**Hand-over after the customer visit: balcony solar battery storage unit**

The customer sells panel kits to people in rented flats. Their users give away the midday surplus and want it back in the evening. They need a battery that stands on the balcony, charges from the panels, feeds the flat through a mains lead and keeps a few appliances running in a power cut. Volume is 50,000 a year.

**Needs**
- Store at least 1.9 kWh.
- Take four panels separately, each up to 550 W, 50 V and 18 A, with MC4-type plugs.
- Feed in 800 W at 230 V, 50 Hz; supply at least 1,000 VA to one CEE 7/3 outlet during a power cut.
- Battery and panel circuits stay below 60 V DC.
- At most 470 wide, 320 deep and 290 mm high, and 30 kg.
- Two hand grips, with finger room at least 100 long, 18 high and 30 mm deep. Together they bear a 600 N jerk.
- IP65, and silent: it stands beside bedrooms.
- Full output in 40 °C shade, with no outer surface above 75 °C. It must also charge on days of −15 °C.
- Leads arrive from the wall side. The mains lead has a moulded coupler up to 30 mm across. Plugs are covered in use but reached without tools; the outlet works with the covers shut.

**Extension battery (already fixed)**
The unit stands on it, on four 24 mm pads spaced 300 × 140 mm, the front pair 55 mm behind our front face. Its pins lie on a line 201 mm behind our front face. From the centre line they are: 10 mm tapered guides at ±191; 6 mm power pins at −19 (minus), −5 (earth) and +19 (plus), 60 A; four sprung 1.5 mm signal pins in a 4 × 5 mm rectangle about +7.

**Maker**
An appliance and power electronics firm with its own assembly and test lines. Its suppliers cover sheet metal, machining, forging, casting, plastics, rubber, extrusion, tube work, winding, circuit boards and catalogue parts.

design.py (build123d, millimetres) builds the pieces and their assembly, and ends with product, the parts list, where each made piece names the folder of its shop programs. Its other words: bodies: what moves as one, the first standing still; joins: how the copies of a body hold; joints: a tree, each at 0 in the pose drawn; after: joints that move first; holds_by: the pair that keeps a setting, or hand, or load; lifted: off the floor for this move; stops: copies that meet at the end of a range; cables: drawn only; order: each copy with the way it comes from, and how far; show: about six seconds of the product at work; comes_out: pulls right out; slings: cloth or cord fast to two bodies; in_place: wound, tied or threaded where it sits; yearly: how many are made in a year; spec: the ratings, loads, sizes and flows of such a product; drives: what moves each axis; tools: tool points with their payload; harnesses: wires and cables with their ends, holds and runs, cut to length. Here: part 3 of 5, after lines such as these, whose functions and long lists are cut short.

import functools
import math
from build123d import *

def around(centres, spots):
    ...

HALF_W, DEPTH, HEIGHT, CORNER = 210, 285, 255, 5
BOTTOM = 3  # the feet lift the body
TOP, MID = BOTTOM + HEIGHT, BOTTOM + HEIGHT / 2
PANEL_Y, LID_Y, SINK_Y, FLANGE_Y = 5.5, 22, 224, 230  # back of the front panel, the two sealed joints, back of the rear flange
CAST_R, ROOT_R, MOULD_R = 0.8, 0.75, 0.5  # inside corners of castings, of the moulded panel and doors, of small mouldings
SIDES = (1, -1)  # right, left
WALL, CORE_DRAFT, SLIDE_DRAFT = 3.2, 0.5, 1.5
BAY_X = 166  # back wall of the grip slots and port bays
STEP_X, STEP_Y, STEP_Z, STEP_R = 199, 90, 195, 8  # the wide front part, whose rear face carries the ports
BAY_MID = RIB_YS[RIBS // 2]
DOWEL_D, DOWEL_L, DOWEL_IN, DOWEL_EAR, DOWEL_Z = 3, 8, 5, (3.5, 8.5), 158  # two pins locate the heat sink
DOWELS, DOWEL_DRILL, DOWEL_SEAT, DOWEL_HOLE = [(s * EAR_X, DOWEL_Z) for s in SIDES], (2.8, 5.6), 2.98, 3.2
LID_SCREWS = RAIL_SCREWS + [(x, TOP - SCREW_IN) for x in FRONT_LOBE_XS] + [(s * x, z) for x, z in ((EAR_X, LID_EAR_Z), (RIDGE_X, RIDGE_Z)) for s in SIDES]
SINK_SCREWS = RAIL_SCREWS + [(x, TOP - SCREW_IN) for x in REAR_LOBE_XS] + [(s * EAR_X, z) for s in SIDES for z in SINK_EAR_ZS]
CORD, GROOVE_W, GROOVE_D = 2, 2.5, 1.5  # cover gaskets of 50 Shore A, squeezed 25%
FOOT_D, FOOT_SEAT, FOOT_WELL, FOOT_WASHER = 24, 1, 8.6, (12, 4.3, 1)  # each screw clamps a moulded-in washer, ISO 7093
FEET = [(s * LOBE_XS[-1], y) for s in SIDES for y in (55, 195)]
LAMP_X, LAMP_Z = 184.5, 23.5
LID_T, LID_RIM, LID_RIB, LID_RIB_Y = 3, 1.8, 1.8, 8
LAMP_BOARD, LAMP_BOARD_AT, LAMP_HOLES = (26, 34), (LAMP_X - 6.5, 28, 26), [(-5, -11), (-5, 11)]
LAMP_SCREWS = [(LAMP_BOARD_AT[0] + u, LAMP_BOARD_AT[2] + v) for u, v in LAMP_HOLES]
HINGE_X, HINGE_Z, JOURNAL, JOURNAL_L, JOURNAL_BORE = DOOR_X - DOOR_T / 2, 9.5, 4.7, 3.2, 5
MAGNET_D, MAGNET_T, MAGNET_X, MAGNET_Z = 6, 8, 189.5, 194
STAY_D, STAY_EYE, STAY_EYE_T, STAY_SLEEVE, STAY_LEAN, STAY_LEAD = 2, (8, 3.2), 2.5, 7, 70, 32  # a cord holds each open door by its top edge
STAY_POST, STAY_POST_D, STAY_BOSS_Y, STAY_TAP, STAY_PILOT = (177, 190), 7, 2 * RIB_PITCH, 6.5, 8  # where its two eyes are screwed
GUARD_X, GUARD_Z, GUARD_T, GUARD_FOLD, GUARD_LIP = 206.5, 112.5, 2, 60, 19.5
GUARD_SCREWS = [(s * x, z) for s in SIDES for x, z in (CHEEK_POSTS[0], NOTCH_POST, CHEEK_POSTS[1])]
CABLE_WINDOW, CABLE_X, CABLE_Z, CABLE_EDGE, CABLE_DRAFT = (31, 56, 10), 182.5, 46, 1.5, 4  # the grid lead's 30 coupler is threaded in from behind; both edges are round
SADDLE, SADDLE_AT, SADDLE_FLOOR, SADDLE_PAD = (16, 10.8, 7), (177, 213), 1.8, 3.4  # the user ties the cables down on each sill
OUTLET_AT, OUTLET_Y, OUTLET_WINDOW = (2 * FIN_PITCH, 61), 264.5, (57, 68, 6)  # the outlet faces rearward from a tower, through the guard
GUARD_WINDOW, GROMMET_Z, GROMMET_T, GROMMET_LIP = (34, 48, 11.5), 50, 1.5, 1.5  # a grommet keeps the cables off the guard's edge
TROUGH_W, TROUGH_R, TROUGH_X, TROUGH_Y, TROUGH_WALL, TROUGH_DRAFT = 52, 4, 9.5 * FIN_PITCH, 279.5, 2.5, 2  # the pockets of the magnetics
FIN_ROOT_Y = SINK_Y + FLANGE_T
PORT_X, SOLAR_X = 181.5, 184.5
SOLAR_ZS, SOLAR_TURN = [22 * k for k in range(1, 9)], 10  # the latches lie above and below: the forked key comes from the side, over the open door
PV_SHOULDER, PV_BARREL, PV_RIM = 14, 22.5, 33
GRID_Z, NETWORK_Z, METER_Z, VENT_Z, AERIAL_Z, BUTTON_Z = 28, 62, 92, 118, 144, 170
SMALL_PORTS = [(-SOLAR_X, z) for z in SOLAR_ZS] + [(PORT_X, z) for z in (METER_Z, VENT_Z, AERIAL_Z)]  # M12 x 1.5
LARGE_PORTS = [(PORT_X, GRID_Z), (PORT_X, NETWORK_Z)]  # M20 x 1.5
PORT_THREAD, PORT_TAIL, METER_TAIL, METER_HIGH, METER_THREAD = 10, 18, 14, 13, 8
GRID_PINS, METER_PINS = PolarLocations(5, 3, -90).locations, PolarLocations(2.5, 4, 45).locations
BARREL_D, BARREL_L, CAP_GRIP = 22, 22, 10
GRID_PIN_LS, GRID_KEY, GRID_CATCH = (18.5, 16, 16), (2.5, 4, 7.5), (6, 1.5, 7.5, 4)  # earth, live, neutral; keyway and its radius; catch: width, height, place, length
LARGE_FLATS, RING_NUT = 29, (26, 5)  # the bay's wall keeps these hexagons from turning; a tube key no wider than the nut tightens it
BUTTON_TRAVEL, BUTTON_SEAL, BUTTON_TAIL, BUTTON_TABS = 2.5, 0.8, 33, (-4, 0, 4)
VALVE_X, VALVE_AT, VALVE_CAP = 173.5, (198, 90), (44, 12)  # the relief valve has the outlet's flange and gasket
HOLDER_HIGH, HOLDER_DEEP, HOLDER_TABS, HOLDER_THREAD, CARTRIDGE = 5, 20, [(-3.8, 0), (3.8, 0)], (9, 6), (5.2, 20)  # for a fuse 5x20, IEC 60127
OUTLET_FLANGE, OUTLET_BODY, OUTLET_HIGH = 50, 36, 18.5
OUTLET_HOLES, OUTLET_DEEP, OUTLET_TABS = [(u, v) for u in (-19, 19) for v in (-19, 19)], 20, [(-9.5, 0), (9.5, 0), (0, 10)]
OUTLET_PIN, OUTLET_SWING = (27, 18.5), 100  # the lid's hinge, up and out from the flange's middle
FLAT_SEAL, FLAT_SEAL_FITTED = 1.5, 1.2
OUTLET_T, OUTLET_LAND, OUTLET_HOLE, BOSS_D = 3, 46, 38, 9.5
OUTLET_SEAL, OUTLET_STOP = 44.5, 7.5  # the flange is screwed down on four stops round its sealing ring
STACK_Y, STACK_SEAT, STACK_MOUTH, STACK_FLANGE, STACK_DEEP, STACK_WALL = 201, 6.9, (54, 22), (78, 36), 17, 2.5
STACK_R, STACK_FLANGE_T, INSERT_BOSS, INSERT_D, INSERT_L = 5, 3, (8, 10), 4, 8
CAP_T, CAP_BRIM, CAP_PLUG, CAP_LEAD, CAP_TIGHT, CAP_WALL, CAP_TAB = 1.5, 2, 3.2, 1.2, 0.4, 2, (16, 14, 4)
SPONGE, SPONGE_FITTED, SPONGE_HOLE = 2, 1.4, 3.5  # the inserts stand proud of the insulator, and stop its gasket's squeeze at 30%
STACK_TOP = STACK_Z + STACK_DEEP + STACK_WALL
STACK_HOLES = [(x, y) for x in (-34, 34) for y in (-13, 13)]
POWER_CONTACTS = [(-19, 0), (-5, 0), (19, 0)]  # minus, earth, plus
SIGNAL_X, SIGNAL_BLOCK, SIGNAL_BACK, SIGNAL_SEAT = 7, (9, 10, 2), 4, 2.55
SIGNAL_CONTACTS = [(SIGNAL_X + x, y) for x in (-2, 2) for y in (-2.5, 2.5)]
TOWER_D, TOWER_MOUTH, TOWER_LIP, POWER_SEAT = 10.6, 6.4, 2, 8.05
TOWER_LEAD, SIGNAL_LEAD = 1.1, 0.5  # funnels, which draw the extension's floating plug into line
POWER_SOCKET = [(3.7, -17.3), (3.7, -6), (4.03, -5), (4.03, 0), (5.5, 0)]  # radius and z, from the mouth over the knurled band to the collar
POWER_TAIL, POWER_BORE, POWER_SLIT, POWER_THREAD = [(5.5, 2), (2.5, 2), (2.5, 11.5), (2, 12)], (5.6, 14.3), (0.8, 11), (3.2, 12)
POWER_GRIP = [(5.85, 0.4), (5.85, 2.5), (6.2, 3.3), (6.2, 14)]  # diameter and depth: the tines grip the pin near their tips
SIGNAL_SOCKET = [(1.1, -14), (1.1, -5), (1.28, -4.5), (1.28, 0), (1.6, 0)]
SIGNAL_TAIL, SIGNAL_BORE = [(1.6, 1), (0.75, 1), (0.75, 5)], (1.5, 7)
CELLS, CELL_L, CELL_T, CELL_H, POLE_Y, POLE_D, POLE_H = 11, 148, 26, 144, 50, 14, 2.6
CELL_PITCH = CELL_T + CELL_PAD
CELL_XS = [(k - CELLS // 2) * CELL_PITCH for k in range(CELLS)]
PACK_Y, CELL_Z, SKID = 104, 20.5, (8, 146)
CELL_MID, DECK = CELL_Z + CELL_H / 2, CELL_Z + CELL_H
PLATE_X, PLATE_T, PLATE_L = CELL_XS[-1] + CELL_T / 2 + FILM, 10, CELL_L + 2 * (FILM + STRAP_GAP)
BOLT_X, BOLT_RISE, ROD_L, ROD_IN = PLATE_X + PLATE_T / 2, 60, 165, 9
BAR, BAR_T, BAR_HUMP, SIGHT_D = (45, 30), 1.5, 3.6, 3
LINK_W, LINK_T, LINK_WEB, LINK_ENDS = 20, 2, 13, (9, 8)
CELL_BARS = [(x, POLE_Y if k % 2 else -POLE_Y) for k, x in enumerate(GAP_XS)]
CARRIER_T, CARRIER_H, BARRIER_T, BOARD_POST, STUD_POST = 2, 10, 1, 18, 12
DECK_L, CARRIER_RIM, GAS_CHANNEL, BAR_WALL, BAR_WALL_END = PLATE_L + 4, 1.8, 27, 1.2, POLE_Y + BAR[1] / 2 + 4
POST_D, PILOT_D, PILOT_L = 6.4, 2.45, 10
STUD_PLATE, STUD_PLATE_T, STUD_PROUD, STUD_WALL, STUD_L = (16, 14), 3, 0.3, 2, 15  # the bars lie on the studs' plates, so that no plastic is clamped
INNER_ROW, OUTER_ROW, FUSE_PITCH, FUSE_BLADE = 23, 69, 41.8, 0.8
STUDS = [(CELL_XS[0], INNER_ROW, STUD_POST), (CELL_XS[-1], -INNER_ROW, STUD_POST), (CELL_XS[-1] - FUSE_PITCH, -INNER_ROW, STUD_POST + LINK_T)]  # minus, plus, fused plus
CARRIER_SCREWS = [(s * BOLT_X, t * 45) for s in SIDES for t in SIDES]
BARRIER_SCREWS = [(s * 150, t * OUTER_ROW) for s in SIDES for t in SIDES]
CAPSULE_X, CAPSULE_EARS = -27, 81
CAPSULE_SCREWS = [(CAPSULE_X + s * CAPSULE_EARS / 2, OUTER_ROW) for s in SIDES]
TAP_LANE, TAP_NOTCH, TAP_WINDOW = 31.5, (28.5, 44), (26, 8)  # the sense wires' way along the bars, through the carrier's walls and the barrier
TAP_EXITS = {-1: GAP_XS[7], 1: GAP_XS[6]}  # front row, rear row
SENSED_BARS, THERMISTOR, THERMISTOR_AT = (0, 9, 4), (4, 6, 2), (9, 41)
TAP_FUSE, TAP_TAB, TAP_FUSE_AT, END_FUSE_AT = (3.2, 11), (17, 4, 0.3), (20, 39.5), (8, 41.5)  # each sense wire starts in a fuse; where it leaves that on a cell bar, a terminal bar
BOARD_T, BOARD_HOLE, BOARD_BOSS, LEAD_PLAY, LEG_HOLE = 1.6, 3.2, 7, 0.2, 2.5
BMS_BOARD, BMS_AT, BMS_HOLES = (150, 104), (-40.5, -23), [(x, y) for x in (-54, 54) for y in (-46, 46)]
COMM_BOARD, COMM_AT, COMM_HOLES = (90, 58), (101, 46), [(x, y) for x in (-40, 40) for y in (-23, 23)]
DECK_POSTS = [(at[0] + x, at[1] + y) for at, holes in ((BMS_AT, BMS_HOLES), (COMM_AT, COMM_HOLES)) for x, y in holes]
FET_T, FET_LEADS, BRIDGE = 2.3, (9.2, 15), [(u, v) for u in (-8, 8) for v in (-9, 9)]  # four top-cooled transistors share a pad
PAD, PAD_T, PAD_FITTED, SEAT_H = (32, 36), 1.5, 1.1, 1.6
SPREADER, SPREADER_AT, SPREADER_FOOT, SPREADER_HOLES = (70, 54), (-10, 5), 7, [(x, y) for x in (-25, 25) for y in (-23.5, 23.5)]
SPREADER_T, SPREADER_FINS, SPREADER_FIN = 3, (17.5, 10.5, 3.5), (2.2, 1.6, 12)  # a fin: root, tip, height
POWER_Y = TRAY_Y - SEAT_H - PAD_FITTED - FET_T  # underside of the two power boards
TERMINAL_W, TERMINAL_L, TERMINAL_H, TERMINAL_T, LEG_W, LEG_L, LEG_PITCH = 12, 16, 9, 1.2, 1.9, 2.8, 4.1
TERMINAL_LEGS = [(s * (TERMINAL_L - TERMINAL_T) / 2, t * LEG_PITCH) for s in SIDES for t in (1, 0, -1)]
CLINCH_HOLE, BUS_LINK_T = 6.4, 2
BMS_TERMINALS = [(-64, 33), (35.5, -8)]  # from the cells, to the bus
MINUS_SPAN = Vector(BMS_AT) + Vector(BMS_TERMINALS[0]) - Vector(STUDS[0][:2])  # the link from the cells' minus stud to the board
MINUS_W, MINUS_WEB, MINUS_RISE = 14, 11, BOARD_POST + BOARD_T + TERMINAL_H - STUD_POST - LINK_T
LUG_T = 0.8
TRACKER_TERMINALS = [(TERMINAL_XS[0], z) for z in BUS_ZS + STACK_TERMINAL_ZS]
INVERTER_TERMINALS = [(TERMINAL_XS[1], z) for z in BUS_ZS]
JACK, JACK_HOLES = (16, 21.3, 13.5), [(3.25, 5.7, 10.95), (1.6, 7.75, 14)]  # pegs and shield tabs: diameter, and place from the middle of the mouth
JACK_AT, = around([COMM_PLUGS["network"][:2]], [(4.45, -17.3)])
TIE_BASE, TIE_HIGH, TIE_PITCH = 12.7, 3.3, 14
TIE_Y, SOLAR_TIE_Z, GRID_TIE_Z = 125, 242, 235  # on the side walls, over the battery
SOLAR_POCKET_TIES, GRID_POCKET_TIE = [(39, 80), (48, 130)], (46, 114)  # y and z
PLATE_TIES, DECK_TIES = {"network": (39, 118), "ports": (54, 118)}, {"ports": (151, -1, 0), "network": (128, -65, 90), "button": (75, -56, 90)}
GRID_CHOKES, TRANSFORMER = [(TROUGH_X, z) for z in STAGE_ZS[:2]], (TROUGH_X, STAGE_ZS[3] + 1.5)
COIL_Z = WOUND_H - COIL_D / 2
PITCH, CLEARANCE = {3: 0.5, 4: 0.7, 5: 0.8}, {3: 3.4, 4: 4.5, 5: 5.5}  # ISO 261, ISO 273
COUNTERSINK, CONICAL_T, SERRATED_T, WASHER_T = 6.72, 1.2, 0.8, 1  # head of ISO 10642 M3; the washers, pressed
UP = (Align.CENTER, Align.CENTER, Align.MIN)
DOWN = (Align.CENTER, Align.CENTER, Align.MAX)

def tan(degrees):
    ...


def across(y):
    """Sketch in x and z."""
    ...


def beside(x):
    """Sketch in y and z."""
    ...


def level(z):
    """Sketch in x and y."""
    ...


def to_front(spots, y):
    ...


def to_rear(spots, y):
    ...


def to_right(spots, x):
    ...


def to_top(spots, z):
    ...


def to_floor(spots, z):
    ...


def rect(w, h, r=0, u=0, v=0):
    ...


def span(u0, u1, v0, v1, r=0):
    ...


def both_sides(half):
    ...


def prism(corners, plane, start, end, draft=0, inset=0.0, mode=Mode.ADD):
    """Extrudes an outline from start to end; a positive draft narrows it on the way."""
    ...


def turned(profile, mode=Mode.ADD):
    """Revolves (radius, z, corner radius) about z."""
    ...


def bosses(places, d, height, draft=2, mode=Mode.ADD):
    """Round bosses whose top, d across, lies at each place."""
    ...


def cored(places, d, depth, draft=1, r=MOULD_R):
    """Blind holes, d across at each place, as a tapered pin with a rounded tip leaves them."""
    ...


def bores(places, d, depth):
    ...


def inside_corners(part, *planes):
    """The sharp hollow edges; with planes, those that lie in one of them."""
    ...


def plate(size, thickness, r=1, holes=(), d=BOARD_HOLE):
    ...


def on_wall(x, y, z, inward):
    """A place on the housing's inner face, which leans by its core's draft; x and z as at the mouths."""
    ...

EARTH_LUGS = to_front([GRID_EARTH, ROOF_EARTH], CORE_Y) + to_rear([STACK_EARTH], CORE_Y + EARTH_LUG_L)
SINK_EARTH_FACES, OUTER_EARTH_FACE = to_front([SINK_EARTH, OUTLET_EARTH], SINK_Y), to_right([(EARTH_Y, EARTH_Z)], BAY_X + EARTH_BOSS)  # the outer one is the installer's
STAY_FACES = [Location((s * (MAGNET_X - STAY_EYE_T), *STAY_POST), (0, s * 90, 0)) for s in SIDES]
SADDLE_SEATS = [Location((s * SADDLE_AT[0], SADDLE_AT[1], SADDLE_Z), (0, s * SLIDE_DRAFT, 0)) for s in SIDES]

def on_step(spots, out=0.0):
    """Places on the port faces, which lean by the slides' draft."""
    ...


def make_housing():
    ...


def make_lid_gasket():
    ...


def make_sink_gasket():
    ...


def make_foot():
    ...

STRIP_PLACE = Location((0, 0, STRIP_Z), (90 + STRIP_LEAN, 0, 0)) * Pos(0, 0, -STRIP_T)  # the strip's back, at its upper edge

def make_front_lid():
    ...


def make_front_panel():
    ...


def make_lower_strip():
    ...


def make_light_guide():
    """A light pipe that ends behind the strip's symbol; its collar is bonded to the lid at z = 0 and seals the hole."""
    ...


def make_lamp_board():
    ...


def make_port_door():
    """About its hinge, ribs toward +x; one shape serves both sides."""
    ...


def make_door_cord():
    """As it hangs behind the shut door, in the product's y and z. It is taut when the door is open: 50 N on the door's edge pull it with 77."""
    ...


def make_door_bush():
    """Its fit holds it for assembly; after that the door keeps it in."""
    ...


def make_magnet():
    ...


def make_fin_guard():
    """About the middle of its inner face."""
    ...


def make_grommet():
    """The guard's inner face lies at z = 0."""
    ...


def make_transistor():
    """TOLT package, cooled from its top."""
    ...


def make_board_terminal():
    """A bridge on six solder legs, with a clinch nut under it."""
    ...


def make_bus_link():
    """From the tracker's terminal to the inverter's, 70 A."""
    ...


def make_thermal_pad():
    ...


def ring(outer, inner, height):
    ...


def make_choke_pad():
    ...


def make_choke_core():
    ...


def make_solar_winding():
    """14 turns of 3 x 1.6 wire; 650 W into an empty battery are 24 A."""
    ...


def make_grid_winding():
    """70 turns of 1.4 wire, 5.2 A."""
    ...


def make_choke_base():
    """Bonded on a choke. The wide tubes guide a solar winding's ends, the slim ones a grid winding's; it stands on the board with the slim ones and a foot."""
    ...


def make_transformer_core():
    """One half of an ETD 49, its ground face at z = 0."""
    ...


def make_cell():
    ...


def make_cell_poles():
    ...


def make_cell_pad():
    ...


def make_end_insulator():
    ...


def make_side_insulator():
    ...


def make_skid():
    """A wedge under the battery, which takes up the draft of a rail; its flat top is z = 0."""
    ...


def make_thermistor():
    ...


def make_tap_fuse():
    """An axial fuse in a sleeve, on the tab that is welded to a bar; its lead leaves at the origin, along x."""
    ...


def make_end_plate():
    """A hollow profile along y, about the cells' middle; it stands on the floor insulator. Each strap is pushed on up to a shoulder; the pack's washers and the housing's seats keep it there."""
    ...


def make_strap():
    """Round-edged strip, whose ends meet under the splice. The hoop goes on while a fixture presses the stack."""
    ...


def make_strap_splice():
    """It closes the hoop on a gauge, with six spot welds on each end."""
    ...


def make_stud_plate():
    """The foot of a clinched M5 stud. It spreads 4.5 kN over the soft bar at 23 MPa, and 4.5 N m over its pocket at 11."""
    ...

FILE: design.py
def make_busbar_carrier():
    edge = rect(2 * (PLATE_X + PLATE_T) + 2, DECK_L, 4)
    posts = [(BARRIER_SCREWS + CAPSULE_SCREWS, CARRIER_H), (DECK_POSTS, BOARD_POST)]
    with BuildPart() as carrier:
        prism(edge, level, 0, CARRIER_H, 1)
        with BuildPart(mode=Mode.SUBTRACT):
            prism(edge, level, CARRIER_H, CARRIER_T, 1, CARRIER_RIM)
            prism(rect(2 * HALF_W, GAS_CHANNEL + 3), level, CARRIER_H, CARRIER_T, -1, mode=Mode.SUBTRACT)
            prism(rect(2 * HALF_W, GAS_CHANNEL), level, CARRIER_H, CARRIER_T, 1)  # over the cells' vents, open at both ends
        with BuildPart():
            for x, y in CELL_BARS:  # walls between neighbouring bars
                for ends in ((GAS_CHANNEL / 2 + 1, TAP_NOTCH[0]), (TAP_NOTCH[1], BAR_WALL_END)):
                    prism(span(x - BAR_WALL / 2, x + BAR_WALL / 2, *(math.copysign(end, -y) for end in ends)), level, CARRIER_H, CARRIER_T, -1)
            for spots, high in posts:
                bosses(to_top(spots, high), POST_D, high - CARRIER_T, 1)
                for x, y in [spot for spot in spots if abs(spot[1]) == OUTER_ROW]:  # a rib ties these to the rim
                    prism(span(x - 0.5, x + 0.5, y, math.copysign(DECK_L / 2 - 1, y)), level, CARRIER_H - 2, CARRIER_T, -1)
            for x, y, high in STUDS:
                prism(rect(*STUD_PLATE, 1, x, y), level, high - STUD_PROUD, CARRIER_T, -1, -STUD_WALL)
        fillet(inside_corners(carrier.part), MOULD_R)
        for spots, high in posts:
            cored(to_top(spots, high), PILOT_D, min(high - 0.9, PILOT_L), 0.5)
        cored(to_floor(DECK_POSTS, 0), POST_D - 3, BOARD_POST - PILOT_L - 1.5)
        for x, y, high in STUDS:
            pocket, floor = rect(*STUD_PLATE, 1, x, y), high - STUD_PLATE_T
            prism(pocket, level, floor, high, -0.5, -0.1, Mode.SUBTRACT)
            prism(pocket, level, 0, floor - CARRIER_T, 1, mode=Mode.SUBTRACT)
            fillet(inside_corners(carrier.part, level(floor - CARRIER_T)).filter_by_position(Axis.X, x - STUD_PLATE[0], x + STUD_PLATE[0]), MOULD_R)
        with BuildSketch():
            with GridLocations(CELL_PITCH, 2 * POLE_Y, CELLS, 2):
                Circle(POLE_D / 2 + 1)
            with GridLocations(CELL_PITCH, 0, CELLS, 1):
                SlotOverall(24, 12, rotation=90)
            with Locations(*CARRIER_SCREWS):
                Circle(CLEARANCE[3] / 2)
        extrude(amount=CARRIER_T, mode=Mode.SUBTRACT)
    return carrier.part


def make_cell_bar():
    """The hump lets the cells swell."""
    foot, shift = BAR_HUMP, BAR_T * tan(22.5)
    under = [(-BAR[0] / 2, 0), (-foot, 0, 2 * BAR_T), (0, foot, BAR_T), (foot, 0, 2 * BAR_T), (BAR[0] / 2, 0)]
    over = [(BAR[0] / 2, BAR_T), (foot + shift, BAR_T, BAR_T), (0, foot + BAR_T * math.sqrt(2), 2 * BAR_T), (-foot - shift, BAR_T, BAR_T), (-BAR[0] / 2, BAR_T)]
    with BuildPart() as bar:
        prism(under + over, across, -BAR[1] / 2, BAR[1] / 2)
        bores(to_top([(s * CELL_PITCH / 2, 0) for s in SIDES], BAR_T), SIGHT_D, BAR_T)  # sighting holes for the laser weld
    return bar.part


def stepped_bar(width, web, rise, reach, first_hole):
    """Along y, from a hole at the origin up to one for M5."""
    start, end, t = -LINK_ENDS[0], reach + LINK_ENDS[1], LINK_T
    with BuildPart() as bar:
        prism([(start, 0), (web + t, 0, 2 * t), (web + t, rise, t), (end, rise), (end, rise + t), (web, rise + t, 2 * t), (web, t, t), (start, t)], beside, -width / 2, width / 2)
        bores(to_top([(0, 0)], t), first_hole, t)
        bores(to_top([(0, reach)], rise + t), CLEARANCE[5], t)
    return bar.part


def make_terminal_bar():
    """From the end cell's pole up to its stud."""
    return stepped_bar(LINK_W, LINK_WEB, STUD_POST - POLE_H, POLE_Y - INNER_ROW, SIGHT_D)


def make_minus_link():
    return stepped_bar(MINUS_W, MINUS_WEB, MINUS_RISE, MINUS_SPAN.length, CLEARANCE[5])


def make_barrier():
    with BuildPart() as barrier:
        add(plate((2 * (PLATE_X + PLATE_T), DECK_L), BARRIER_T, 4, BARRIER_SCREWS + CAPSULE_SCREWS))
        bores(to_top(DECK_POSTS, BARRIER_T), 8, BARRIER_T)
        for x, y, wide in ((STUDS[0][0], INNER_ROW + 3, 0), (STUDS[1][0] - FUSE_PITCH / 2, -INNER_ROW - 3, FUSE_PITCH)):
            prism(rect(LINK_W + 4 + wide, 27, 2, x, y), level, 0, BARRIER_T, mode=Mode.SUBTRACT)
        for row, x in TAP_EXITS.items():
            prism(rect(*TAP_WINDOW, 2, x, row * TAP_LANE), level, 0, BARRIER_T, mode=Mode.SUBTRACT)
    return barrier.part

def make_main_fuse():
    """BS 88-4, size LET: a sand-filled ceramic barrel on two slotted tags."""
    d, long = 17.7, 26
    with BuildPart() as fuse:
        with BuildSketch():
            RectangleRounded(56, 12.7, 2)
            with GridLocations(FUSE_PITCH, 0, 2, 1):
                SlotOverall(8, 6.4, mode=Mode.SUBTRACT)
        extrude(amount=FUSE_BLADE)
        Box(long, 10, d / 2, align=UP)
        with Locations(*to_right([(0, FUSE_BLADE + d / 2)], 0)):
            Cylinder(d / 2, long)
    return fuse.part


def make_fire_capsule():
    with BuildPart() as capsule:
        add(plate((CAPSULE_EARS + 10, 10), 1, 3, [(s * CAPSULE_EARS / 2, 0) for s in SIDES]))
        prism(rect(68, 32, 4, 0, -10), level, 0, 18)
        bores(to_front([(x, 9) for x in (-21, -7, 7, 21)], -26), 4, 2)  # nozzles
    return capsule.part


def make_management_board():
    with BuildPart() as board:
        add(plate(BMS_BOARD, BOARD_T, 3, BMS_HOLES + around([SPREADER_AT], SPREADER_HOLES)))
        bores(to_top(around(BMS_TERMINALS, TERMINAL_LEGS), BOARD_T), LEG_HOLE, BOARD_T)
    return board.part


def make_communication_board():
    with BuildPart() as board:
        add(plate(COMM_BOARD, BOARD_T, 3, COMM_HOLES))
        for d, u, v in JACK_HOLES:
            bores(to_top(around([JACK_AT], [(s * u, v) for s in SIDES]), BOARD_T), d, BOARD_T)
    return board.part


def make_heat_spreader():
    """A finned profile along x; its two feet set the squeeze of the pads."""
    half, gap = SPREADER[1] / 2, FET_T + PAD_FITTED
    base, (root, tip, high) = gap + SPREADER_T, SPREADER_FIN
    fins = [c for y in SPREADER_FINS for c in ((y + root / 2, base, 0.8), (y + tip / 2, base + high, 0.5), (y - tip / 2, base + high, 0.5), (y - root / 2, base, 0.8))]
    with BuildPart() as spreader:
        prism(both_sides([(half - SPREADER_FOOT, gap, 0.5), (half - SPREADER_FOOT, 0, 0.5), (half, 0, 0.5), (half, base, 0.5)] + fins), beside, -SPREADER[0] / 2, SPREADER[0] / 2)
        bores(to_top(SPREADER_HOLES, base), 3, base)  # M3 through
    return spreader.part


# ================================================================ Ports

RJ45, RJ45_DEEP = both_sides([(5.95, -4.5), (5.95, 2.4), (3.1, 2.4), (3.1, 4), (2, 4), (2, 5.5)]), 14  # IEC 60603-7


def port_stem(d, flange, high):
    """Thread, and the flange that presses the sealing ring; the panel's face is z = 0."""
    r = d / 2
    turned([(0, -PORT_THREAD), (r - 0.6, -PORT_THREAD), (r, 0.6 - PORT_THREAD), (r, FLAT_SEAL_FITTED), (flange / 2, FLAT_SEAL_FITTED), (flange / 2, high, 0.8), (0, high)])


def make_solar_minus_socket():
    """PV female, panel kind M12: a module's minus lead ends in the male."""
    shoulder = PV_SHOULDER
    with BuildPart() as socket:
        port_stem(12, 18.8, shoulder)
        Cylinder(2.5, PORT_TAIL, align=DOWN)
        turned([(2, shoulder), (4.6, shoulder), (4.6, shoulder + 4.5), (4, shoulder + 4.5), (4, shoulder + PV_BARREL), (2, shoulder + PV_BARREL)])
        for s in SIDES:  # latch arms
            prism([(s * u, shoulder + v) for u, v in ((6.6, 0), (8, 0), (8, 9), (9, 9), (7.6, 14), (6.6, 14))], beside, -2, 2)
    return socket.part


def make_solar_plus_socket():
    """PV male, panel kind M12: a module's plus lead ends in the female."""
    rim = PV_RIM
    with BuildPart() as socket:
        port_stem(12, 18.8, 10)
        Cylinder(2.5, PORT_TAIL, align=DOWN)
        prism(rect(7, 18.6, 1), level, rim - 8.8, rim)
        for s in SIDES:  # windows for the plug's latches
            prism(rect(4.6, 2.2, 0, 0, s * 7.2), level, rim - 8.8, rim, mode=Mode.SUBTRACT)
        with Locations((0, 0, rim)):
            Cylinder(6, rim - 10, align=DOWN)
        bores(to_top([(0, 0)], rim), 9.7, 5)
        bores(to_top([(0, 0)], rim), 8.1, 23)
        Cylinder(2, rim - 14, align=UP)
    return socket.part


def make_solar_minus_cap():
    """Its floor lies on the barrel's end at z = 0."""
    with BuildPart() as cap:
        turned([(0, 0), (3.55, 0), (3.55, 1.5 - CAP_GRIP), (4.2, -CAP_GRIP), (5.5, -CAP_GRIP), (5.5, 2), (3, 3), (3, 8), (5, 9), (5, 11, 1), (0, 11)])
    return cap.part


def make_solar_plus_cap():
    """A bung in the sleeve's mouth; its head lies on the rim at z = 0."""
    with BuildPart() as cap:
        turned([(0, 0), (3.3, 0), (3.3, -4.8), (4.6, -4.8), (5.35, -3.5), (5.35, 0), (6, 0), (6, 2), (3, 3), (3, 8), (5, 9), (5, 11, 1), (0, 11)])
    return cap.part


def large_port():
    port_stem(20, 26, 4)
    hexagon(LARGE_FLATS, FLAT_SEAL_FITTED, 5, turn=30)
    turned(span(0, BARREL_D / 2, 4, BARREL_L))


def make_grid_port():
    """Finger-safe: each pin stands back in a bore of its own. A keyway lets the coupler in one way only, the earth pin meets it first, and its latch drops behind a catch on the door's side."""
    (key_w, key_l, key_r), (wide, high, face, long), r = GRID_KEY, GRID_CATCH, BARREL_D / 2
    with BuildPart() as port:
        large_port()
        bores([pin * Pos(0, 0, BARREL_L) for pin in GRID_PINS], 6.5, BARREL_L - 5)
        prism(rect(key_w, key_l, 0.5, 0, key_r), level, 5, BARREL_L, mode=Mode.SUBTRACT)
        prism([(r - 0.5, face), (r + high, face), (r + high, face + 0.5), (r - 0.5, face + long)], across, -wide / 2, wide / 2)
        for pin, length in zip(GRID_PINS, GRID_PIN_LS):
            with Locations(pin):
                Cylinder(1.25, length, align=UP)
        with Locations(*GRID_PINS):
            Box(4.8, 0.8, PORT_TAIL, align=DOWN, rotation=(0, 0, 90))
    return port.part


def make_network_port():
    """An RJ45 jack at each end."""
    with BuildPart() as port:
        large_port()
        prism(RJ45, level, BARREL_L - RJ45_DEEP, BARREL_L, mode=Mode.SUBTRACT)
        prism(RJ45, level, -PORT_THREAD, RJ45_DEEP - PORT_THREAD, mode=Mode.SUBTRACT)
    return port.part


def make_network_jack():
    """About the middle of its mouth, which faces -y."""
    wide, long, high = JACK
    with BuildPart() as jack:
        prism(rect(wide, high, 0.3), across, 0, long)
        prism(RJ45, across, 0, RJ45_DEEP, mode=Mode.SUBTRACT)
    return jack.part


def make_port_cap():
    """Its floor lies on the barrel's end at z = 0."""
    r = BARREL_D / 2 - 0.4
    with BuildPart() as cap:
        turned([(0, 0), (r, 0), (r, 1 - CAP_GRIP), (r + 0.6, -CAP_GRIP), (r + 2.4, -CAP_GRIP), (r + 2.2, 2, 1.5), (0, 2)])
        prism(rect(2.4, 14, 1), level, 2, 10, 1)  # pull tab
    return cap.part


def make_meter_port():
    """M12 A-coded socket, IEC 61076-2-101."""
    with BuildPart() as port:
        port_stem(12, 18, METER_HIGH)
        turned(span(4.1, 6, METER_HIGH - METER_THREAD, METER_HIGH), Mode.SUBTRACT)
        with Locations(*METER_PINS):
            Cylinder(0.5, METER_TAIL, align=DOWN)
            with Locations((0, 0, METER_HIGH)):
                Cylinder(0.55, 7, align=DOWN, mode=Mode.SUBTRACT)
    return port.part


def make_meter_cap():
    """Its head lies on the socket's rim at z = 0."""
    deep = METER_THREAD - 1.5
    with BuildPart() as cap:
        turned([(0, 0), (4.3, 0), (4.3, -deep), (5.4, -deep), (6, 0.6 - deep), (6, 0), (7, 0), (7, 6, 1), (0, 6)])
    return cap.part


def make_pressure_vent():
    with BuildPart() as vent:
        port_stem(12, 18, 8)
        bores(to_top([(0, 0)], 5.5), 6, PORT_THREAD + 5.5)
        bores(to_front([(0, 4)], -9) + to_right([(0, 4)], 9), 2, 7)
    return vent.part


def make_relief_valve():
    """At 10 kPa, 0.9 kN on the lid, its sprung cap lifts by 6 and lets a cell's gas out into the side bay."""
    d, high = VALVE_CAP
    with BuildPart() as valve:
        add(plate((OUTLET_FLANGE, OUTLET_FLANGE), OUTLET_T, 5, OUTLET_HOLES, CLEARANCE[4]))
        turned([(0, 0), (d / 2 - 2, 0), (d / 2 - 2, high - 5), (d / 2, high - 5), (d / 2, high, 1.5), (0, high)])
        turned(span(5, OUTLET_BODY / 2 - 1, 0, high - 5), Mode.SUBTRACT)
        Cylinder(5, high, align=DOWN)  # the spring's case
    return valve.part


def make_aerial():
    with BuildPart() as aerial:
        port_stem(12, 18, 6)
        turned([(0, 6), (5.5, 6), (4.5, 45, 3), (0, 45)])
    return aerial.part


def make_button_body():
    with BuildPart() as body:
        turned([(0, -26), (7, -26), (7, -15), (8, -15), (8, 0), (9, 0), (9, 1.2), (8.2, 2), (6.1, 2), (6.1, -0.6 - BUTTON_TRAVEL), (0, -0.6 - BUTTON_TRAVEL)])
        with Locations(*[(x, 0, -BUTTON_TAIL) for x in BUTTON_TABS]):
            Box(0.5, 2.8, 7, align=UP)
    return body.part


def make_button():
    with BuildPart() as button:
        turned([(0, -0.5), (6, -0.5), (6, 2.3, 0.25), (0, 2.3)])
    return button.part


def make_button_nut():
    with BuildPart() as part:
        with BuildSketch(level(-2)):
            RegularPolygon(9, 6, major_radius=False)
            Circle(8.04, mode=Mode.SUBTRACT)
        extrude(amount=-3)
    return part.part


def make_outlet():
    """CEE 7/3: well 39 x 17.5, contacts for 4.8 pins at 19, two earth clips."""
    floor = OUTLET_HIGH - 17.5
    with BuildPart() as outlet:
        add(plate((OUTLET_FLANGE, OUTLET_FLANGE), OUTLET_T, 5, OUTLET_HOLES, CLEARANCE[4]))
        Cylinder(22, OUTLET_HIGH, align=UP)
        Cylinder(OUTLET_BODY / 2, OUTLET_DEEP, align=DOWN)
        bores(to_top([(0, 0)], OUTLET_HIGH), 39, 17.5)
        bores(to_top(OUTLET_TABS[:2], floor), 5.5, 19.5)
        with Locations(*[(0, s * 18.2, floor) for s in SIDES]):
            Box(4, 3.2, 14, align=UP)
        with Locations(*to_top(OUTLET_TABS, -OUTLET_DEEP)):
            Box(0.8, 4.8, 8, align=DOWN)
        up, out = OUTLET_PIN
        for s in SIDES:  # hinge lugs
            prism([(22, 3), (25, 3), (up + 3, out - 5), (up + 3, out + 3, 2.5), (up - 3, out + 3, 2.5), (up - 3, out - 3), (22, out - 5)], beside, s * 5.2, s * 8)
        with Locations(*to_right([OUTLET_PIN], 0)):
            Cylinder(1, 12)
    return outlet.part


def make_outlet_lid():
    up, out = OUTLET_PIN
    with BuildPart() as lid:
        turned([(0, OUTLET_HIGH), (22.5, OUTLET_HIGH), (22.5, OUTLET_HIGH + 3, 2), (0, OUTLET_HIGH + 3)])
        prism(span(-5, 5, -27, up), level, OUTLET_HIGH + 0.5, OUTLET_HIGH + 2.5)
        with Locations(*to_right([OUTLET_PIN], 0)):
            Cylinder(3, 10)
            Cylinder(1.05, 10, mode=Mode.SUBTRACT)
    return lid.part


def make_fuse_holder():
    """Its live contacts lie out of a finger's reach; the supply comes to the one at the bottom."""
    d, long = CARTRIDGE
    with BuildPart() as holder:
        port_stem(12, 18, HOLDER_HIGH)
        Cylinder(5.2, HOLDER_DEEP, align=DOWN)
        bores(to_top([(0, 0)], HOLDER_HIGH), *HOLDER_THREAD)
        bores(to_top([(0, 0)], HOLDER_HIGH), d + 0.3, long)
        with Locations(*to_top(HOLDER_TABS, -HOLDER_DEEP)):
            Box(0.8, 4.8, 8, align=DOWN)
    return holder.part


def make_fuse_cap():
    """Turned by hand, it draws the fuse out with it; its head lies on the holder at z = 0."""
    r, deep = HOLDER_THREAD[0] / 2, HOLDER_THREAD[1] - 1
    with BuildPart() as cap:
        turned([(0, 0), (CARTRIDGE[0] / 2, 0), (CARTRIDGE[0] / 2, -deep), (r - 0.6, -deep), (r, 0.6 - deep), (r, 0), (8, 0), (8, 8, 1), (0, 8)])
        with PolarLocations(8.5, 12):
            Cylinder(1.2, 8, align=UP, mode=Mode.SUBTRACT)
    return cap.part


def make_outlet_fuse():
    (d, long), cap = CARTRIDGE, 5
    with BuildPart() as fuse:
        Cylinder(d / 2, long, align=DOWN)
        turned(span(d / 2 - 0.3, d, cap - long, -cap), Mode.SUBTRACT)
    return fuse.part


def make_outlet_gasket():
    return ring(OUTLET_SEAL, OUTLET_HOLE, FLAT_SEAL)


def make_stacking_insulator():
    """A cup that opens downward, with a shrouding tower for each power contact and one block for the signal contacts."""
    top, opening, (boss_d, boss_high) = STACK_DEEP + STACK_WALL, rect(*STACK_MOUTH, STACK_R), INSERT_BOSS
    with BuildPart() as cup:
        prism(rect(*STACK_FLANGE, STACK_R), level, 0, STACK_FLANGE_T, 1)
        prism(opening, level, 0, top, 1, -STACK_WALL)
        bosses(to_top(STACK_HOLES, boss_high), boss_d, boss_high - 1, 1)
        prism(opening, level, 0, STACK_DEEP, 1, mode=Mode.SUBTRACT)
        bosses(to_floor(POWER_CONTACTS, 0), TOWER_D, STACK_DEEP, 0.7)
        prism(rect(*SIGNAL_BLOCK, SIGNAL_X), level, SIGNAL_BACK, STACK_DEEP, -0.7)
        fillet(inside_corners(cup.part), MOULD_R)
        cored(to_top(POWER_CONTACTS, top), POWER_SEAT, top - TOWER_LIP, 0.5, 0.4)
        bores(to_top(POWER_CONTACTS, top), TOWER_MOUTH, top)
        bosses(to_top(SIGNAL_CONTACTS, top), SIGNAL_SEAT, top - SIGNAL_BACK, -0.5, Mode.SUBTRACT)
        bosses(to_floor(POWER_CONTACTS, 0), TOWER_MOUTH + 2 * TOWER_LEAD, TOWER_LIP, -45, Mode.SUBTRACT)
        bosses(to_floor(SIGNAL_CONTACTS, SIGNAL_BACK), 2 * (SIGNAL_SOCKET[0][0] + SIGNAL_LEAD), 1.2, -30, Mode.SUBTRACT)
        cored(to_floor(STACK_HOLES, 0), INSERT_D, INSERT_L, 0)
    return cup.part


def make_stacking_gasket():
    with BuildPart() as gasket:
        add(plate(STACK_FLANGE, SPONGE, STACK_R, STACK_HOLES, SPONGE_HOLE))
        prism(rect(*STACK_MOUTH, STACK_R), level, 0, SPONGE, mode=Mode.SUBTRACT)
    return gasket.part


def make_stacking_cap():
    opening = rect(*STACK_MOUTH, STACK_R)
    with BuildPart() as cap:
        prism(opening, level, -CAP_T, 0, inset=-CAP_BRIM)
        prism(rect(*CAP_TAB, 0, STACK_MOUTH[1] / 2 + 3), level, -CAP_T, 0)
        prism(opening, level, 0, CAP_PLUG, inset=-CAP_TIGHT)
        prism(opening, level, CAP_PLUG, CAP_PLUG + CAP_LEAD, 35, -CAP_TIGHT)
        prism(opening, level, 0, CAP_PLUG + CAP_LEAD, inset=CAP_WALL, mode=Mode.SUBTRACT)
    return cap.part


def socket_contact(socket, tail, d, depth):
    """Drilled from its mouth, which has a lead-in of a tenth of the bore."""
    tip = socket[0][1]
    turned([(0, tip + depth + d / 2 * tan(20)), (d / 2, tip + depth), (d / 2, tip + d / 10), (0.6 * d, tip), *socket, *tail, (0, tail[-1][1])])


def make_power_contact():
    """Four tines press on a 6 pin with 7 N each; the stud is M5, and the collar seats at z = 0."""
    tip = POWER_SOCKET[0][1]
    with BuildPart() as contact:
        socket_contact(POWER_SOCKET, POWER_TAIL, *POWER_BORE)
        turned([(0, tip), *[(d / 2, tip + depth) for d, depth in POWER_GRIP], (0, tip + POWER_GRIP[-1][1])], Mode.SUBTRACT)
        with Locations(*[Location((0, 0, tip), (0, 0, turn)) for turn in (0, 90)]):
            Box(POWER_SLIT[0], 10, POWER_SLIT[1], align=UP, mode=Mode.SUBTRACT)
    return contact.part


def make_signal_contact():
    """A plain socket for the extension's sprung 1.5 pin, with a solder tail."""
    with BuildPart() as contact:
        socket_contact(SIGNAL_SOCKET, SIGNAL_TAIL, *SIGNAL_BORE)
    return contact.part


# ================================================================ Standard parts

def hexagon(flats, start, end, mode=Mode.ADD, turn=0):
    r, corners = flats / 2 / math.cos(math.pi / 6), [math.radians(turn + 60 * k) for k in range(6)]
    prism([(r * math.cos(a), r * math.sin(a)) for a in corners], level, start, end, mode=mode)


def shank(d, length, top=0):
    return [(0, -length), (0.38 * d, -length), (d / 2, 0.12 * d - length), (d / 2, top)]


def cross_recess(top, size):
    with Locations((0, 0, top)):
        Box(size, 0.7, 1.3, align=DOWN, mode=Mode.SUBTRACT)
        Box(0.7, size, 1.3, align=DOWN, mode=Mode.SUBTRACT)


def cap_screw(d, length):
    """ISO 4762."""
    head, key = {4: (7, 3), 5: (8.5, 4)}[d]
    with BuildPart() as screw:
        turned(shank(d, length) + [(head / 2, 0), (head / 2, 0.9 * d), (0.45 * head, d), (0, d)])
        hexagon(key, 0.45 * d, d, Mode.SUBTRACT)
    return screw.part


def make_pack_rod():
    with BuildPart() as rod:
        Cylinder(2.5, ROD_L, align=DOWN)
        chamfer(rod.edges().filter_by(GeomType.CIRCLE), 0.5)
    return rod.part


def make_dowel():
    """ISO 2338."""
    with BuildPart() as dowel:
        Cylinder(DOWEL_D / 2, DOWEL_L, align=UP)
        chamfer(dowel.edges().filter_by(GeomType.CIRCLE), 0.3)
    return dowel.part


def pan_screw(d, length):
    """ISO 7045."""
    head, high = {3: (5.6, 2.4), 4: (8, 3.1)}[d]
    with BuildPart() as screw:
        turned(shank(d, length) + [(head / 2, 0), (head / 2, high, 0.55 * high), (0, high)])
        cross_recess(high, 0.9 * d)
    return screw.part


def button_screw(length):
    """ISO 7380, M4."""
    with BuildPart() as screw:
        turned(shank(4, length) + [(3.8, 0), (3.8, 0.35), (3.1, 1.5, 2.5), (1.6, 2.2), (0, 2.2)])
        hexagon(2.5, 0.9, 2.2, Mode.SUBTRACT)
    return screw.part


def countersunk_screw(length):
    """ISO 10642, M3."""
    with BuildPart() as screw:
        turned(shank(3, length, (3 - COUNTERSINK) / 2) + [(COUNTERSINK / 2, 0), (0, 0)])
        hexagon(2, -1.3, 0, Mode.SUBTRACT)
    return screw.part


def tapping_screw(length):
    with BuildPart() as screw:
        turned([(0, -length), (0.3, -length), (1.45, 2.3 - length), (1.45, 0), (2.75, 0), (2.75, 2.4, 1.1), (0, 2.4)])
        cross_recess(2.4, 2.7)
    return screw.part


def make_terminal_stud():
    """Self-clinching, M5; its head lies flush in the plate."""
    with BuildPart() as stud:
        Cylinder(2.5, STUD_L, align=UP)
        chamfer(stud.edges().group_by(Axis.Z)[-1], 0.6)
    return stud.part


def make_ring_nut():
    d, high = RING_NUT
    with BuildPart() as part:
        add(ring(d, 20, high))
        chamfer(part.edges().group_by(Axis.Z)[0].sort_by(SortBy.RADIUS)[-1], 1)
        with Locations((0, 0, high)), PolarLocations(d / 2, 4, 45):
            Box(d - 20 + 1, 3, 1.5, align=DOWN, mode=Mode.SUBTRACT)
    return part.part


def nut(d, flats, high):
    with BuildPart() as part:
        turned([(d / 2, 0), (0.58 * flats, 0), (0.58 * flats, high - 0.052 * flats), (0.49 * flats, high), (d / 2, high)])
        hexagon(flats, 0, high, Mode.INTERSECT)
    return part.part


def make_clinch_nut():
    with BuildPart() as part:
        turned([(2.5, -0.9), (CLINCH_HOLE / 2, -0.9), (CLINCH_HOLE / 2, 0), (4.35, 0), (4.35, 2), (2.5, 2)])
    return part.part


def make_tie_mount():
    """The wires lie along y; the tie passes under the bridge."""
    with BuildPart() as mount:
        add(plate((TIE_BASE, TIE_BASE), 1, 1))
        prism(rect(4, 7, 0.5), level, 1, TIE_HIGH)
        prism(span(-1.6, 1.6, 1, TIE_HIGH - 0.9), beside, -2, 2, mode=Mode.SUBTRACT)
    return mount.part


def make_tie_saddle():
    """The cables lie along y; the tie passes over the screw's head."""
    long, wide, high = SADDLE
    with BuildPart() as saddle:
        prism(rect(long, wide, 2), level, 0, high)
        prism(span(-2.6, 2.6, high - 3, high - 1.4), beside, -long, long, mode=Mode.SUBTRACT)
        bores(to_top([(0, 0)], high), 8, high - SADDLE_FLOOR)
        bores(to_top([(0, 0)], high), CLEARANCE[4], high)
    return saddle.part


def make_insert():
    """Drawn at the root of its knurl, which is 4.6 across and melts 0.3 deep into the moulded hole"""
    with BuildPart() as insert:
        turned(span(1.5, INSERT_D / 2, -INSERT_L, 0))
    return insert.part


def make_earth_washer():
    """DIN 6798 A, pressed; its teeth lie over each other."""
    with BuildPart() as washer:
        add(ring(8, 4.3, SERRATED_T))
        with PolarLocations(4, 11):
            Box(2.2, 0.4, SERRATED_T, align=UP, mode=Mode.SUBTRACT)
    return washer.part


# ================================================================ Assembly

def on_deck(spots, z):
    return to_top(around([(0, PACK_Y)], spots), DECK + z)


def toward_exit(x, y):
    """A bar's row, and the way along x that its sense wires take."""
    row = 1 if y > 0 else -1
    return row, 1 if x < TAP_EXITS[row] else -1


def thermistor_place(x, y):
    row, way = toward_exit(x, y)
    return on_deck([(x - way * THERMISTOR_AT[0], row * THERMISTOR_AT[1])], POLE_H + BAR_T)[0]


def tap_fuse_place(x, y):
    row, way = toward_exit(x, y)
    if (x, y) in CELL_BARS:
        return on_deck([(x - way * TAP_FUSE_AT[0], row * TAP_FUSE_AT[1])], POLE_H + BAR_T)[0] * Rot(Z=-90 * row)
    return on_deck([(x + way * END_FUSE_AT[0], row * END_FUSE_AT[1])], POLE_H + LINK_T)[0] * Rot(Z=90 - 90 * way)


TAPPED_BARS = [(CELL_XS[0], POLE_Y), *CELL_BARS, (CELL_XS[-1], -POLE_Y)]
TIE_MOUNTS = {  # what each sticks on, and where
    **{f"solar {k + 1}": ("Housing-1", on_wall(WALL - BAY_X, TIE_Y, SOLAR_TIE_Z - TIE_PITCH * k, (1, 0, 0))) for k in range(4)},
    **{f"solar {k + 1} low": ("Housing-1", on_wall(WALL - STEP_X, y, z, (1, 0, 0)) * Rot(Z=-90)) for k, (y, z) in enumerate(SOLAR_POCKET_TIES)},
    "grid": ("Housing-1", on_wall(BAY_X - WALL, TIE_Y, GRID_TIE_Z, (-1, 0, 0))),
    "grid low": ("Housing-1", on_wall(STEP_X - WALL, *GRID_POCKET_TIE, (-1, 0, 0)) * Rot(Z=90)),
    **{f"deck {name}": ("Barrier-1", on_deck([(x, y)], CARRIER_H + BARRIER_T)[0] * Rot(Z=turn)) for name, (x, y, turn) in DECK_TIES.items()},
    **{f"plate {name}": ("End plate-1", to_right([at], PLATE_X + PLATE_T)[0]) for name, at in PLATE_TIES.items()},
}
BMS_PLACE, COMM_PLACE = on_deck([BMS_AT, COMM_AT], BOARD_POST)
JACK_PLACE = COMM_PLACE * Pos(*JACK_AT, BOARD_T + JACK[2] / 2)
OUTLET_PLACE, VALVE_PLACE = FLANGES = to_rear([OUTLET_AT], OUTLET_Y + FLAT_SEAL_FITTED)[0] * Rot(Z=180), to_right([VALVE_AT], VALVE_X + FLAT_SEAL_FITTED)[0]
MINUS_PLACES, PLUS_PLACES = ([place * Rot(Z=SOLAR_TURN) for place in on_step(SMALL_PORTS[first:len(SOLAR_ZS):2])] for first in (0, 1))
TRANSFORMER_PLACE = Location((TRANSFORMER[0], TROUGH_Y - COIL_Z, TRANSFORMER[1]), (0, 0, 180))
STUD_FEET = [Pos(x, PACK_Y + y, DECK + high - STUD_PLATE_T) for x, y, high in STUDS]
STUD_FACES = [Pos(x, PACK_Y + y, DECK + STUD_POST + LINK_T + (FUSE_BLADE if x > 0 else LINK_T)) for x, y, high in STUDS] + to_top(around([(0, STACK_Y)], POWER_CONTACTS), STACK_TOP + 2)
STUD_SEATS = [face * Pos(0, 0, LUG_T * lugs) for face, lugs in zip(STUD_FACES, (0, 0, 1, 1, 1, 1))]
EARTH_SEATS = [face * Pos(0, 0, LUG_T) for face in EARTH_LUGS + SINK_EARTH_FACES] + OUTER_EARTH_FACE
TERMINAL_PLACES = to_front(INVERTER_TERMINALS + TRACKER_TERMINALS, POWER_Y - BOARD_T) + [BMS_PLACE * place for place in to_top(BMS_TERMINALS, BOARD_T)]
TERMINAL_FACES = [place * Pos(0, 0, TERMINAL_H + link) for place, link in zip(TERMINAL_PLACES, [BUS_LINK_T] * 4 + [0, 0, LINK_T, 0])]
TERMINAL_SEATS = [face * Pos(0, 0, LUG_T * lugs) for face, lugs in zip(TERMINAL_FACES, (1, 1, 0, 0, 1, 1, 0, 1))]
SIDE_TURNS = (0, 180)

if __name__ == "__main__":
    door, bush, magnet, foot = make_port_door(), make_door_bush(), make_magnet(), make_foot()
    cell, poles, cell_pad, cell_bar, terminal_bar = make_cell(), make_cell_poles(), make_cell_pad(), make_cell_bar(), make_terminal_bar()
    end_plate, end_insulator, side_insulator, stud = make_end_plate(), make_end_insulator(), make_side_insulator(), make_terminal_stud()
    strap, splice = make_strap(), make_strap_splice()
    transistor, thermal_pad, choke_pad, choke_core, choke_base = make_transistor(), make_thermal_pad(), make_choke_pad(), make_choke_core(), make_choke_base()
    solar_winding, grid_winding, transformer_core = make_solar_winding(), make_grid_winding(), make_transformer_core()
    solar_plus, solar_minus, port_cap = make_solar_plus_socket(), make_solar_minus_socket(), make_port_cap()
    plus_cap, minus_cap, outlet_gasket, stud_plate, skid = make_solar_plus_cap(), make_solar_minus_cap(), make_outlet_gasket(), make_stud_plate(), make_skid()
    power_contact, signal_contact = make_power_contact(), make_signal_contact()
    small_nut, large_nut, small_seal, large_seal = nut(12, 15, 2.8), make_ring_nut(), ring(18, 12, FLAT_SEAL), ring(26, 20, FLAT_SEAL)
    lid_screw, sink_screw, pack_rod, board_screw, plate_screw = cap_screw(4, 10), cap_screw(4, 12), make_pack_rod(), pan_screw(3, 6), pan_screw(3, 8)
    guard_screw, foot_screw, earth_screw, stacking_screw, deck_screw = button_screw(10), button_screw(6), pan_screw(4, 8), countersunk_screw(10), tapping_screw(9.5)
    terminal_nut, conical_washer, pack_washer, earth_washer, insert = nut(5, 8, 4.7), ring(11, 5.3, CONICAL_T), ring(10, 5.3, WASHER_T), make_earth_washer(), make_insert()
    board_terminal, clinch_nut, bus_link, terminal_screw = make_board_terminal(), make_clinch_nut(), make_bus_link(), cap_screw(5, 8)
    thermistor, tie_mount, dowel, grommet, foot_washer = make_thermistor(), make_tie_mount(), make_dowel(), make_grommet(), ring(*FOOT_WASHER)

    door_cord, tap_fuse, tie_saddle, saddle_screw = make_door_cord(), make_tap_fuse(), make_tie_saddle(), button_screw(8)
    assembly = Compound(children=[
        Location() * make_housing(),  # Housing-1
        Location() * make_front_lid(),  # Front lid-1
        Location() * make_front_panel(),  # Front panel-1
        STRIP_PLACE * make_lower_strip(),  # Lower strip-1
        Pos(0, DEPTH - GUARD_T, MID) * make_fin_guard(),  # Fin guard-1
        *[place * grommet for place in to_rear([(s * CABLE_X, GROMMET_Z) for s in SIDES], DEPTH - GUARD_T)],  # Grommet
        *[Pos(0, BAY_MID) * Rot(Z=turn) * Pos(HINGE_X, 0, HINGE_Z) * door for turn in SIDE_TURNS],  # Port door
        *[place * bush for place in to_front([(s * HINGE_X, HINGE_Z) for s in SIDES], SINK_Y)],  # Door bush
        *[Pos(0, BAY_MID) * Rot(Z=turn) * to_right([(0, MAGNET_Z)], x)[0] * magnet for x in (MAGNET_X - MAGNET_T, MAGNET_X) for turn in SIDE_TURNS],  # Magnet
        *[beside(s * (MAGNET_X - STAY_EYE_T / 2)).location * door_cord for s in SIDES],  # Door cord
        *[place * Pos(0, 0, STAY_EYE_T) * plate_screw for place in STAY_FACES],  # Cord screw
        *[Location((s * (MAGNET_X - STAY_EYE_T), BAY_MID + STAY_BOSS_Y, MAGNET_Z), (0, -s * 90, 0)) * deck_screw for s in SIDES],  # Door screw
        *[place * tie_saddle for place in SADDLE_SEATS],  # Tie saddle
        *[place * Pos(0, 0, SADDLE_FLOOR) * saddle_screw for place in SADDLE_SEATS],  # Saddle screw
        *[place * foot for place in to_top(FEET, 0)],  # Foot
        *[place * foot_washer for place in to_floor(FEET, BOTTOM + FOOT_SEAT)],  # Foot washer
        *[place * foot_screw for place in to_floor(FEET, BOTTOM + FOOT_SEAT - FOOT_WASHER[2])],  # Foot screw
        across(LID_Y - GROOVE_D + CORD / 2).location * make_lid_gasket(),  # Lid gasket-1
        across(SINK_Y + GROOVE_D - CORD / 2).location * make_sink_gasket(),  # Sink gasket-1
        *[place * lid_screw for place in to_front(LID_SCREWS, LID_Y - LID_T)],  # Lid screw
        *[place * sink_screw for place in to_rear(SINK_SCREWS, FIN_ROOT_Y)],  # Sink screw
        *[place * dowel for place in to_rear(DOWELS, SINK_Y - DOWEL_IN)],  # Dowel
        *[place * guard_screw for place in to_rear(GUARD_SCREWS, DEPTH)],  # Guard screw
        to_front([(LAMP_X, LAMP_Z)], LID_Y - LID_T)[0] * make_light_guide(),  # Light guide-1
        Location(LAMP_BOARD_AT, (90, 0, 0)) * Pos(0, 0, -BOARD_T) * make_lamp_board(),  # Lamp board-1
        *[place * board_screw for place in to_rear(LAMP_SCREWS, LAMP_BOARD_AT[1] + BOARD_T)],  # Lamp screw

        *[place * solar_plus for place in PLUS_PLACES],  # Solar plus socket
        *[place * solar_minus for place in MINUS_PLACES],  # Solar minus socket
        *[place * Pos(0, 0, PV_RIM) * plus_cap for place in PLUS_PLACES],  # Solar plus cap
        *[place * Pos(0, 0, PV_SHOULDER + PV_BARREL) * minus_cap for place in MINUS_PLACES],  # Solar minus cap
        on_step([(PORT_X, GRID_Z)])[0] * make_grid_port(),  # Grid port-1
        on_step([(PORT_X, NETWORK_Z)])[0] * make_network_port(),  # Network port-1
        on_step([(PORT_X, METER_Z)])[0] * make_meter_port(),  # Meter port-1
        on_step([(PORT_X, METER_Z)], METER_HIGH)[0] * make_meter_cap(),  # Meter cap-1
        on_step([(PORT_X, VENT_Z)])[0] * make_pressure_vent(),  # Pressure vent-1
        on_step([(PORT_X, AERIAL_Z)])[0] * make_aerial(),  # Aerial-1
        on_step([(PORT_X, BUTTON_Z)], BUTTON_SEAL)[0] * make_button_body(),  # Button body-1
        on_step([(PORT_X, BUTTON_Z)], BUTTON_SEAL)[0] * make_button(),  # Button-1
        on_step([(PORT_X, BUTTON_Z)])[0] * ring(19, 16, 1),  # Button seal-1
        on_step([(PORT_X, BUTTON_Z)], 2 - WALL)[0] * make_button_nut(),  # Button nut-1
        *[place * port_cap for place in on_step(LARGE_PORTS, BARREL_L)],  # Port cap
